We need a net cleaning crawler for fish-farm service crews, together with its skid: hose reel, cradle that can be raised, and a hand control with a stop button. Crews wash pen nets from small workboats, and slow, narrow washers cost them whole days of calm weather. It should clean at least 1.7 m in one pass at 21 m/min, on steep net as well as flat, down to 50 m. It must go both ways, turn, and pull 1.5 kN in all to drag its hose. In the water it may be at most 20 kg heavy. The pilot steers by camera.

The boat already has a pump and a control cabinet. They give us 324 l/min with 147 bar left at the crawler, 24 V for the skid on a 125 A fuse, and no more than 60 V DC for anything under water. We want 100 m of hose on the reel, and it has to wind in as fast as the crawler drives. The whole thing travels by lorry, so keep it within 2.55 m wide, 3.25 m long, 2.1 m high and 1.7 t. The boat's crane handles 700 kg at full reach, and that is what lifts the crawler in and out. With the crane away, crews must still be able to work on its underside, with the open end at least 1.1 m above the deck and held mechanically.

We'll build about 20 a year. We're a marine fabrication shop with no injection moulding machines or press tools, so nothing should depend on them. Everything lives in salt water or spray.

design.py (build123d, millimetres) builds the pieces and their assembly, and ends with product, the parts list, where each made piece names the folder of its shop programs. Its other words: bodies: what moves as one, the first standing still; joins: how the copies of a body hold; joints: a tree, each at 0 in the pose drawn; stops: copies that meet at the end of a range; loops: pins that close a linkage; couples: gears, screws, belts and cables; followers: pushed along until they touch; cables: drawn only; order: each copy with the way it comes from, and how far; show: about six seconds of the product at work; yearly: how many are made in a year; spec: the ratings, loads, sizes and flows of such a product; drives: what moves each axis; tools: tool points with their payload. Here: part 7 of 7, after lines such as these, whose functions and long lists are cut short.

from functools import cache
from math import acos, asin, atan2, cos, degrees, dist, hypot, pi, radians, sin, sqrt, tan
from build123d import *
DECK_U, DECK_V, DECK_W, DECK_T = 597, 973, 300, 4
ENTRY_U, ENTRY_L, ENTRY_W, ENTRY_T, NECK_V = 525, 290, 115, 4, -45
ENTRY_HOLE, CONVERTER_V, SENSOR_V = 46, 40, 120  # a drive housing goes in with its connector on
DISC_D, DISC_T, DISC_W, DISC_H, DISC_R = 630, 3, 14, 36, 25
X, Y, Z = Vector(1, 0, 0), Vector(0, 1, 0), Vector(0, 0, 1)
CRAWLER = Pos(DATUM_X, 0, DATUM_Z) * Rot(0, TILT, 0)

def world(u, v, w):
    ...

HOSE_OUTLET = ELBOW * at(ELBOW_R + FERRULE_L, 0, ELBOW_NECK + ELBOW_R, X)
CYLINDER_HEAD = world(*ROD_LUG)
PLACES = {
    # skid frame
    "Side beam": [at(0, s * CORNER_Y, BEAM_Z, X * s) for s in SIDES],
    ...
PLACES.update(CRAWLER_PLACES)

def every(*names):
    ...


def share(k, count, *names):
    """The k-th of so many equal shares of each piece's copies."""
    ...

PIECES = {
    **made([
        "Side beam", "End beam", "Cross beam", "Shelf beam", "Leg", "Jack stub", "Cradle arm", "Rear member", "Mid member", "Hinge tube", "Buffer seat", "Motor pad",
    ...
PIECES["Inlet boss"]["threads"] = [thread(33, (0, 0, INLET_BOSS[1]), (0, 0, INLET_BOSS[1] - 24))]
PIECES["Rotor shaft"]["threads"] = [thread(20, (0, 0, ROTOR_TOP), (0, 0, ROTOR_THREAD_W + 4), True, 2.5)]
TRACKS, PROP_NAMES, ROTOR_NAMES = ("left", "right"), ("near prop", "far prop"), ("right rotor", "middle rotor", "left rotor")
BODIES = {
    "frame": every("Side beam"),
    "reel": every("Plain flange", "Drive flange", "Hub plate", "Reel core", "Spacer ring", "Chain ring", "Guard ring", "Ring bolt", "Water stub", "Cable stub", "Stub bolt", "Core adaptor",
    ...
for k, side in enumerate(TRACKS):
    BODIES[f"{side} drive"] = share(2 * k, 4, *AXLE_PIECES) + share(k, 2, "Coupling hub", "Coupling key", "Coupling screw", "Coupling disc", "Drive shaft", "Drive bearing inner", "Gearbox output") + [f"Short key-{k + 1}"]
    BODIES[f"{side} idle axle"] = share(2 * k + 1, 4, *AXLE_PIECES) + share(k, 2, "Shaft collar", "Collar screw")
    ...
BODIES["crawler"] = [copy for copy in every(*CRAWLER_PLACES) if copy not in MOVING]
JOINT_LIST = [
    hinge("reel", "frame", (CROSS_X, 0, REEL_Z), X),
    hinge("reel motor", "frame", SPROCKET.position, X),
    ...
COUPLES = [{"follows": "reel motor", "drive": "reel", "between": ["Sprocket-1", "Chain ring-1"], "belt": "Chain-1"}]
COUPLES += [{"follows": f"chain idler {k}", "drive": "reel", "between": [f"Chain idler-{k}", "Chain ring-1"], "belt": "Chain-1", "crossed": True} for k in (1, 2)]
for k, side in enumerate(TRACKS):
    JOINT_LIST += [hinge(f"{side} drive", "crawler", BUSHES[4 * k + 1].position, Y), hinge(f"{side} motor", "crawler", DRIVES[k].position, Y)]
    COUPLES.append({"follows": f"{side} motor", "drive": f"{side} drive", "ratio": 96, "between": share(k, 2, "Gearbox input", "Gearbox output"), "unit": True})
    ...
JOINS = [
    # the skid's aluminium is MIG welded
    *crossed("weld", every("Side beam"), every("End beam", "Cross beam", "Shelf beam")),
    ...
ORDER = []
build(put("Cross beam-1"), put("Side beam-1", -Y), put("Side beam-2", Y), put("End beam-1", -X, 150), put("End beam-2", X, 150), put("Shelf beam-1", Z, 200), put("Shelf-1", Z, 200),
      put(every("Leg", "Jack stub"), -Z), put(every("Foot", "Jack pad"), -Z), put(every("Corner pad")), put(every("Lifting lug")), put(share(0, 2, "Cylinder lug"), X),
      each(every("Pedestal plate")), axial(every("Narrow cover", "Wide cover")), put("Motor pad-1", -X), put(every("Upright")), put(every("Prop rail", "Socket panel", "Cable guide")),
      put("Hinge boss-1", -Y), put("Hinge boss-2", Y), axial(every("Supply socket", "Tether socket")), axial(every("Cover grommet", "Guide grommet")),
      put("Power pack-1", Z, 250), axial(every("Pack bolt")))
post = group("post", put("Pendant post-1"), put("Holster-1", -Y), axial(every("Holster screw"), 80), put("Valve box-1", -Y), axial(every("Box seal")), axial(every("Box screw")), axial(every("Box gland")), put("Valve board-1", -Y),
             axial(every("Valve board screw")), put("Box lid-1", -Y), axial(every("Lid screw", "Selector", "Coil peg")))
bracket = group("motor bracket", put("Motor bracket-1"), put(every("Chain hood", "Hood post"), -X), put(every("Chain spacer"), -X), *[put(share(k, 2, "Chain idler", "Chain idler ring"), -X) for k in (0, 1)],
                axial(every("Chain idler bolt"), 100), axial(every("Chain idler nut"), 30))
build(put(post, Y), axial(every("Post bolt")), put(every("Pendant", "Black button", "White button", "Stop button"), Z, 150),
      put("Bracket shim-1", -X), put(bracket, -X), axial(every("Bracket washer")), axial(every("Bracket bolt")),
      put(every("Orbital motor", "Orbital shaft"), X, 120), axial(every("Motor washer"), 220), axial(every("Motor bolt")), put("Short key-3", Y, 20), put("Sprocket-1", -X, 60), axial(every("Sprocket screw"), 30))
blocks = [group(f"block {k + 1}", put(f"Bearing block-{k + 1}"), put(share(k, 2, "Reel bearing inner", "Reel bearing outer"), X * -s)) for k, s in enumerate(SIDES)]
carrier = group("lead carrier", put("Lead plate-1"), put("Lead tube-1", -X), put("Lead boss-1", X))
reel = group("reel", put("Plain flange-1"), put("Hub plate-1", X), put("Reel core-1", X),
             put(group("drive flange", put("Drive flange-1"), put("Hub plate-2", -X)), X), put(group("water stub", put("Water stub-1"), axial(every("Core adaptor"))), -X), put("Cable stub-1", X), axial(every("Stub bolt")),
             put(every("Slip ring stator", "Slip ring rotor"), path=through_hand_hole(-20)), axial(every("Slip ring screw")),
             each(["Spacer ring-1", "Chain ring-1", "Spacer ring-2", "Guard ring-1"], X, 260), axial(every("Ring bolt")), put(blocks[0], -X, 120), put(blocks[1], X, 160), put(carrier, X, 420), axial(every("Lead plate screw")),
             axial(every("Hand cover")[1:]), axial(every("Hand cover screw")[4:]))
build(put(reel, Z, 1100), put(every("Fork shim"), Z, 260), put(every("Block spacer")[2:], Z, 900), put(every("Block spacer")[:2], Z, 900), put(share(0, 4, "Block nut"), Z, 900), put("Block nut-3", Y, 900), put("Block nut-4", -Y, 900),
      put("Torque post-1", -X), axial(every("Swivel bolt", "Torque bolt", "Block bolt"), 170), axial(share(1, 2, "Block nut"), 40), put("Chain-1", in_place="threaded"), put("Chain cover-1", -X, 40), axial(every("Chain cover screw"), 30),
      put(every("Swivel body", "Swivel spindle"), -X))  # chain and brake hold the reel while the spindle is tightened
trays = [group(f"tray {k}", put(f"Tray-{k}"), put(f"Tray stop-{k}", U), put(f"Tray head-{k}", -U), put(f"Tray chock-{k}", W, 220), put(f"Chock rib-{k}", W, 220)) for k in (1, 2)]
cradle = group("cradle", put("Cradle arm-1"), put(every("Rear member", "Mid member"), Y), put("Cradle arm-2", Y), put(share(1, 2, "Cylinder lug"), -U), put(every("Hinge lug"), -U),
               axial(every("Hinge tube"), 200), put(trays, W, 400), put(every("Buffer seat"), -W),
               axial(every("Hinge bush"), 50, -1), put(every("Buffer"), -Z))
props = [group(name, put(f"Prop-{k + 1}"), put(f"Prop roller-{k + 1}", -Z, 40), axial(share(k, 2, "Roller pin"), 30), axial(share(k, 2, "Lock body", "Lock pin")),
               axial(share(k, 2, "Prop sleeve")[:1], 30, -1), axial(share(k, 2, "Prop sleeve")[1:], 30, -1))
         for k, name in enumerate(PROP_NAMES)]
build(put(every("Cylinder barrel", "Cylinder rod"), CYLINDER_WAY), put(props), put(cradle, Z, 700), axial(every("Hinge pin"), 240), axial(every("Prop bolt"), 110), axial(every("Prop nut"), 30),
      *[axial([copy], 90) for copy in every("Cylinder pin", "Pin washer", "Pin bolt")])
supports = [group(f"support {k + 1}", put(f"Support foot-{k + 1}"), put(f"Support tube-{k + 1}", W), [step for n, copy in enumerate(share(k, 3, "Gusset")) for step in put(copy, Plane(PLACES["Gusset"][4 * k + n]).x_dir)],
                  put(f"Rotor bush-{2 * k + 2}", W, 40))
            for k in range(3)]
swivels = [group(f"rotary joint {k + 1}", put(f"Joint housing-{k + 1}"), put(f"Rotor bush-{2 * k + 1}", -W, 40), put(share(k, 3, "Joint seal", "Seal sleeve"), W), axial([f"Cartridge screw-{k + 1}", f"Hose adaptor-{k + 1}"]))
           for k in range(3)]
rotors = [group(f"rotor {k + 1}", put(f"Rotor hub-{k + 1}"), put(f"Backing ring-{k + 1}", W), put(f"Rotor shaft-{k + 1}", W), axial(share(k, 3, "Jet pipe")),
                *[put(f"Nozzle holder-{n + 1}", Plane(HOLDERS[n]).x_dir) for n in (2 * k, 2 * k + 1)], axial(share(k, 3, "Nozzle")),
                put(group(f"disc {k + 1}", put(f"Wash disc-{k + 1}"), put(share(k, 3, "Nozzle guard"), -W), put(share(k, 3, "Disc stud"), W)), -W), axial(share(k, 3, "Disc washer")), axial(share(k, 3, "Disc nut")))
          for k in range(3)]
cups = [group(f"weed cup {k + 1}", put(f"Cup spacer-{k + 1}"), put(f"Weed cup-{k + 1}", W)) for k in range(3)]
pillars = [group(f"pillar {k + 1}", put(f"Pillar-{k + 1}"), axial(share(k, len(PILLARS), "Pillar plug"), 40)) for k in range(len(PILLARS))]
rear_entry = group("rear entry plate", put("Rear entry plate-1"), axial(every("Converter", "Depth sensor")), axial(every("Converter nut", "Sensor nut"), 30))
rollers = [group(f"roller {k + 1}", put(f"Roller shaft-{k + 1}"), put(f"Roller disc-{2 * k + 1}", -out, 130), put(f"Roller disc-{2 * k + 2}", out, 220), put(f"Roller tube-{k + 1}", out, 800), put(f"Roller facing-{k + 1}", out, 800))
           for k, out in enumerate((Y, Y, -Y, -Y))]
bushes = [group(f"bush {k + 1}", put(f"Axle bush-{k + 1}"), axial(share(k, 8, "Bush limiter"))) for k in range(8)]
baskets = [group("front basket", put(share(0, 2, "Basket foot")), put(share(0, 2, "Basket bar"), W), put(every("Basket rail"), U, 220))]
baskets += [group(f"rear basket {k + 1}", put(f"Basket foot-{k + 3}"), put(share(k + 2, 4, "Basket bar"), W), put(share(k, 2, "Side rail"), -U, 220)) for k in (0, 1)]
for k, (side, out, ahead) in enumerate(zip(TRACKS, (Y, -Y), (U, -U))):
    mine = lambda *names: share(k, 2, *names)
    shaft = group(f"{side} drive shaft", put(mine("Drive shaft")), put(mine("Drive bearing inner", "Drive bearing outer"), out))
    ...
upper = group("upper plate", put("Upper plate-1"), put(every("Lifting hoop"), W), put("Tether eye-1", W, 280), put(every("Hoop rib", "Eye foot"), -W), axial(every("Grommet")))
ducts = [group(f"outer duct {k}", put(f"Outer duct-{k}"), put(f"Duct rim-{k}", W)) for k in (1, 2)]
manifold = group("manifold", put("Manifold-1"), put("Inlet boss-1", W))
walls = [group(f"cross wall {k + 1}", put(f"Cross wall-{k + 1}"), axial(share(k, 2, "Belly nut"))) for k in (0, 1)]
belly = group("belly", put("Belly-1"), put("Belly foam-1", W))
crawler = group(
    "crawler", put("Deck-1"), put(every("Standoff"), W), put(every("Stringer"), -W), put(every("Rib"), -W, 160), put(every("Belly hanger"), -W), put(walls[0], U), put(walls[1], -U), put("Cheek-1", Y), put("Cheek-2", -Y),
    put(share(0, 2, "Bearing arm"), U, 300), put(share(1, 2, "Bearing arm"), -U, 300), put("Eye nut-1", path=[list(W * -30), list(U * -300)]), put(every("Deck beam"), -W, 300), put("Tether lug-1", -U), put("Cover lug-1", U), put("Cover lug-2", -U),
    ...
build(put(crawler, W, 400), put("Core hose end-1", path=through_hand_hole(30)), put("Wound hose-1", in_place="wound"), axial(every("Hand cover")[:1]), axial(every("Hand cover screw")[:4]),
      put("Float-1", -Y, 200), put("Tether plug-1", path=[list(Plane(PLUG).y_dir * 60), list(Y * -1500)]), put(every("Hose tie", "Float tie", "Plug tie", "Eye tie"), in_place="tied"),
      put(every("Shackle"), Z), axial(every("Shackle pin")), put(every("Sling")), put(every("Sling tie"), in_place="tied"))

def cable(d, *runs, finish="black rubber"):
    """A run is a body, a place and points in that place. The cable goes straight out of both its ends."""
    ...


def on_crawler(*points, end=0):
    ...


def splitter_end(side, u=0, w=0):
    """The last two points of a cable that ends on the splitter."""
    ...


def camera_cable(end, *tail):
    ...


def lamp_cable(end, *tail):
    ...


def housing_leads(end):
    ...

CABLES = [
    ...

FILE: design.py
    camera_cable(0, on_crawler((340, 0, 380), (305, 42, 372)), splitter_end(1, 12, 10)),
    lamp_cable(0, on_crawler((315, 52, 360)), splitter_end(1, 15, -3)),
    camera_cable(1, on_crawler((-200, 90, 345), (60, 125, 335), (215, 75, 355)), splitter_end(1, -12, 8)),
    lamp_cable(1, on_crawler((-230, 20, 340), (-90, 105, 330), (70, 112, 330), (225, 60, 365)), splitter_end(1, 0, 16)),
    cable(6, on_crawler(*[(-ENTRY_U, -SENSOR_V, DECK_W + ENTRY_T + out) for out in (70, 80)], (-490, -105, 412), (-400, -72, 405), (-340, -50, 385), (-220, 40, 330), (-80, 125, 325), (80, 135, 325), (240, 65, 340)), splitter_end(1, 3, -14)),
    cable(8, on_crawler(*[(-ENTRY_U, -CONVERTER_V, DECK_W + ENTRY_T + out) for out in (70, 82)], (-480, -58, 418), (-400, -54, 392), (-335, -30, 368), (-220, 58, 345), (-80, 142, 340), (80, 166, 338), (250, 85, 352)), splitter_end(1, -2, -2)),
    cable(26, on_crawler((312, -205, 607), (262, -258, 603))),  # the moulded joint in the front motor's lead
    *housing_leads(0),
    *housing_leads(1),
]

FLOWS = [{"of": "water", "bar": 147, "open": {}, "in": list((inlet * Pos(0, 0, start)).position), "out": list((outlet * Pos(0, 0, reach)).position), "bore": bore}
         for inlet, start, outlet, reach, bore in ((CRAWLER * HOSE_OUTLET, -30, PLACES["Branch hose end"][4], 40, 13), (PLACES["Branch hose end"][1], 40, PLACES["Nozzle"][2], 2, 2.5))]
product = {
    "name": "Tracked net washer with hose reel and cradle skid",
    "yearly": 20,
    "pieces": PIECES,
    "bodies": BODIES,
    "joins": JOINS,
    "joints": JOINT_LIST,
    "couples": COUPLES,
    "loops": [{"between": ["rod", "cradle"], "at": list(CYLINDER_HEAD), "axis": list(Y)}],
    "followers": [{"joint": name, "between": [f"Prop roller-{k + 1}", f"Side beam-{k + 1}"], "toward": 1} for k, name in enumerate(PROP_NAMES)],
    "stops": [{"joint": "cradle", "at": 0, "between": ["Buffer-1", "Side beam-1"]}],
    "drives": [
        *[{"joint": f"{side} drive", "by": share(k, 2, "Motor stator", "Motor rotor"), "rated": 110, "peak": 165, "speed": 187} for k, side in enumerate(TRACKS)],  # 21 m/min; the peak at 20 A
        # The cradle has a holding valve in place of a brake
        {"joint": "reel", "by": every("Orbital motor", "Orbital shaft"), "rated": 1100, "peak": 1400, "speed": 50, "brake": True},  # 120 and 150 bar, 6 l/min
        {"joint": "cradle", "by": every("Cylinder barrel", "Cylinder rod"), "rated": 9400, "peak": 10300, "speed": 4, "brake": True},  # its relief opens at 80 bar; a lever of 0.6 m at least
    ],
    "tools": [{"on": "Wash disc-2", "at": list(world(0, 0, DISC_W)), "payload_kg": 0}],
    "cables": CABLES,
    "order": ORDER,
    "show": [
        {"move": {"cradle": 30}, "seconds": 1.5},
        {"move": {"launch": 150}, "seconds": 0.7},
        {"move": {"left drive": 360, "right drive": 360, "reel": 120, **{name: 1080 for name in ROTOR_NAMES}}, "seconds": 2, "steady": True},
        {"move": {"left drive": 540, "right drive": 180, "reel": 0, **{name: 1800 for name in ROTOR_NAMES}}, "seconds": 1.2, "steady": True},
        {"move": {"launch": 0}, "seconds": 0.7},
        {"move": {"cradle": 0}, "seconds": 1.2},
    ],
    # IP 68 is the crawler's, to 50 m; the electrics of the skid run on 24 V and are proof against jets only
    "spec": {"grams": 1500000, "size": [None, 2422, 1879], "volts": 60, "ip": 68, "flows": FLOWS},
}
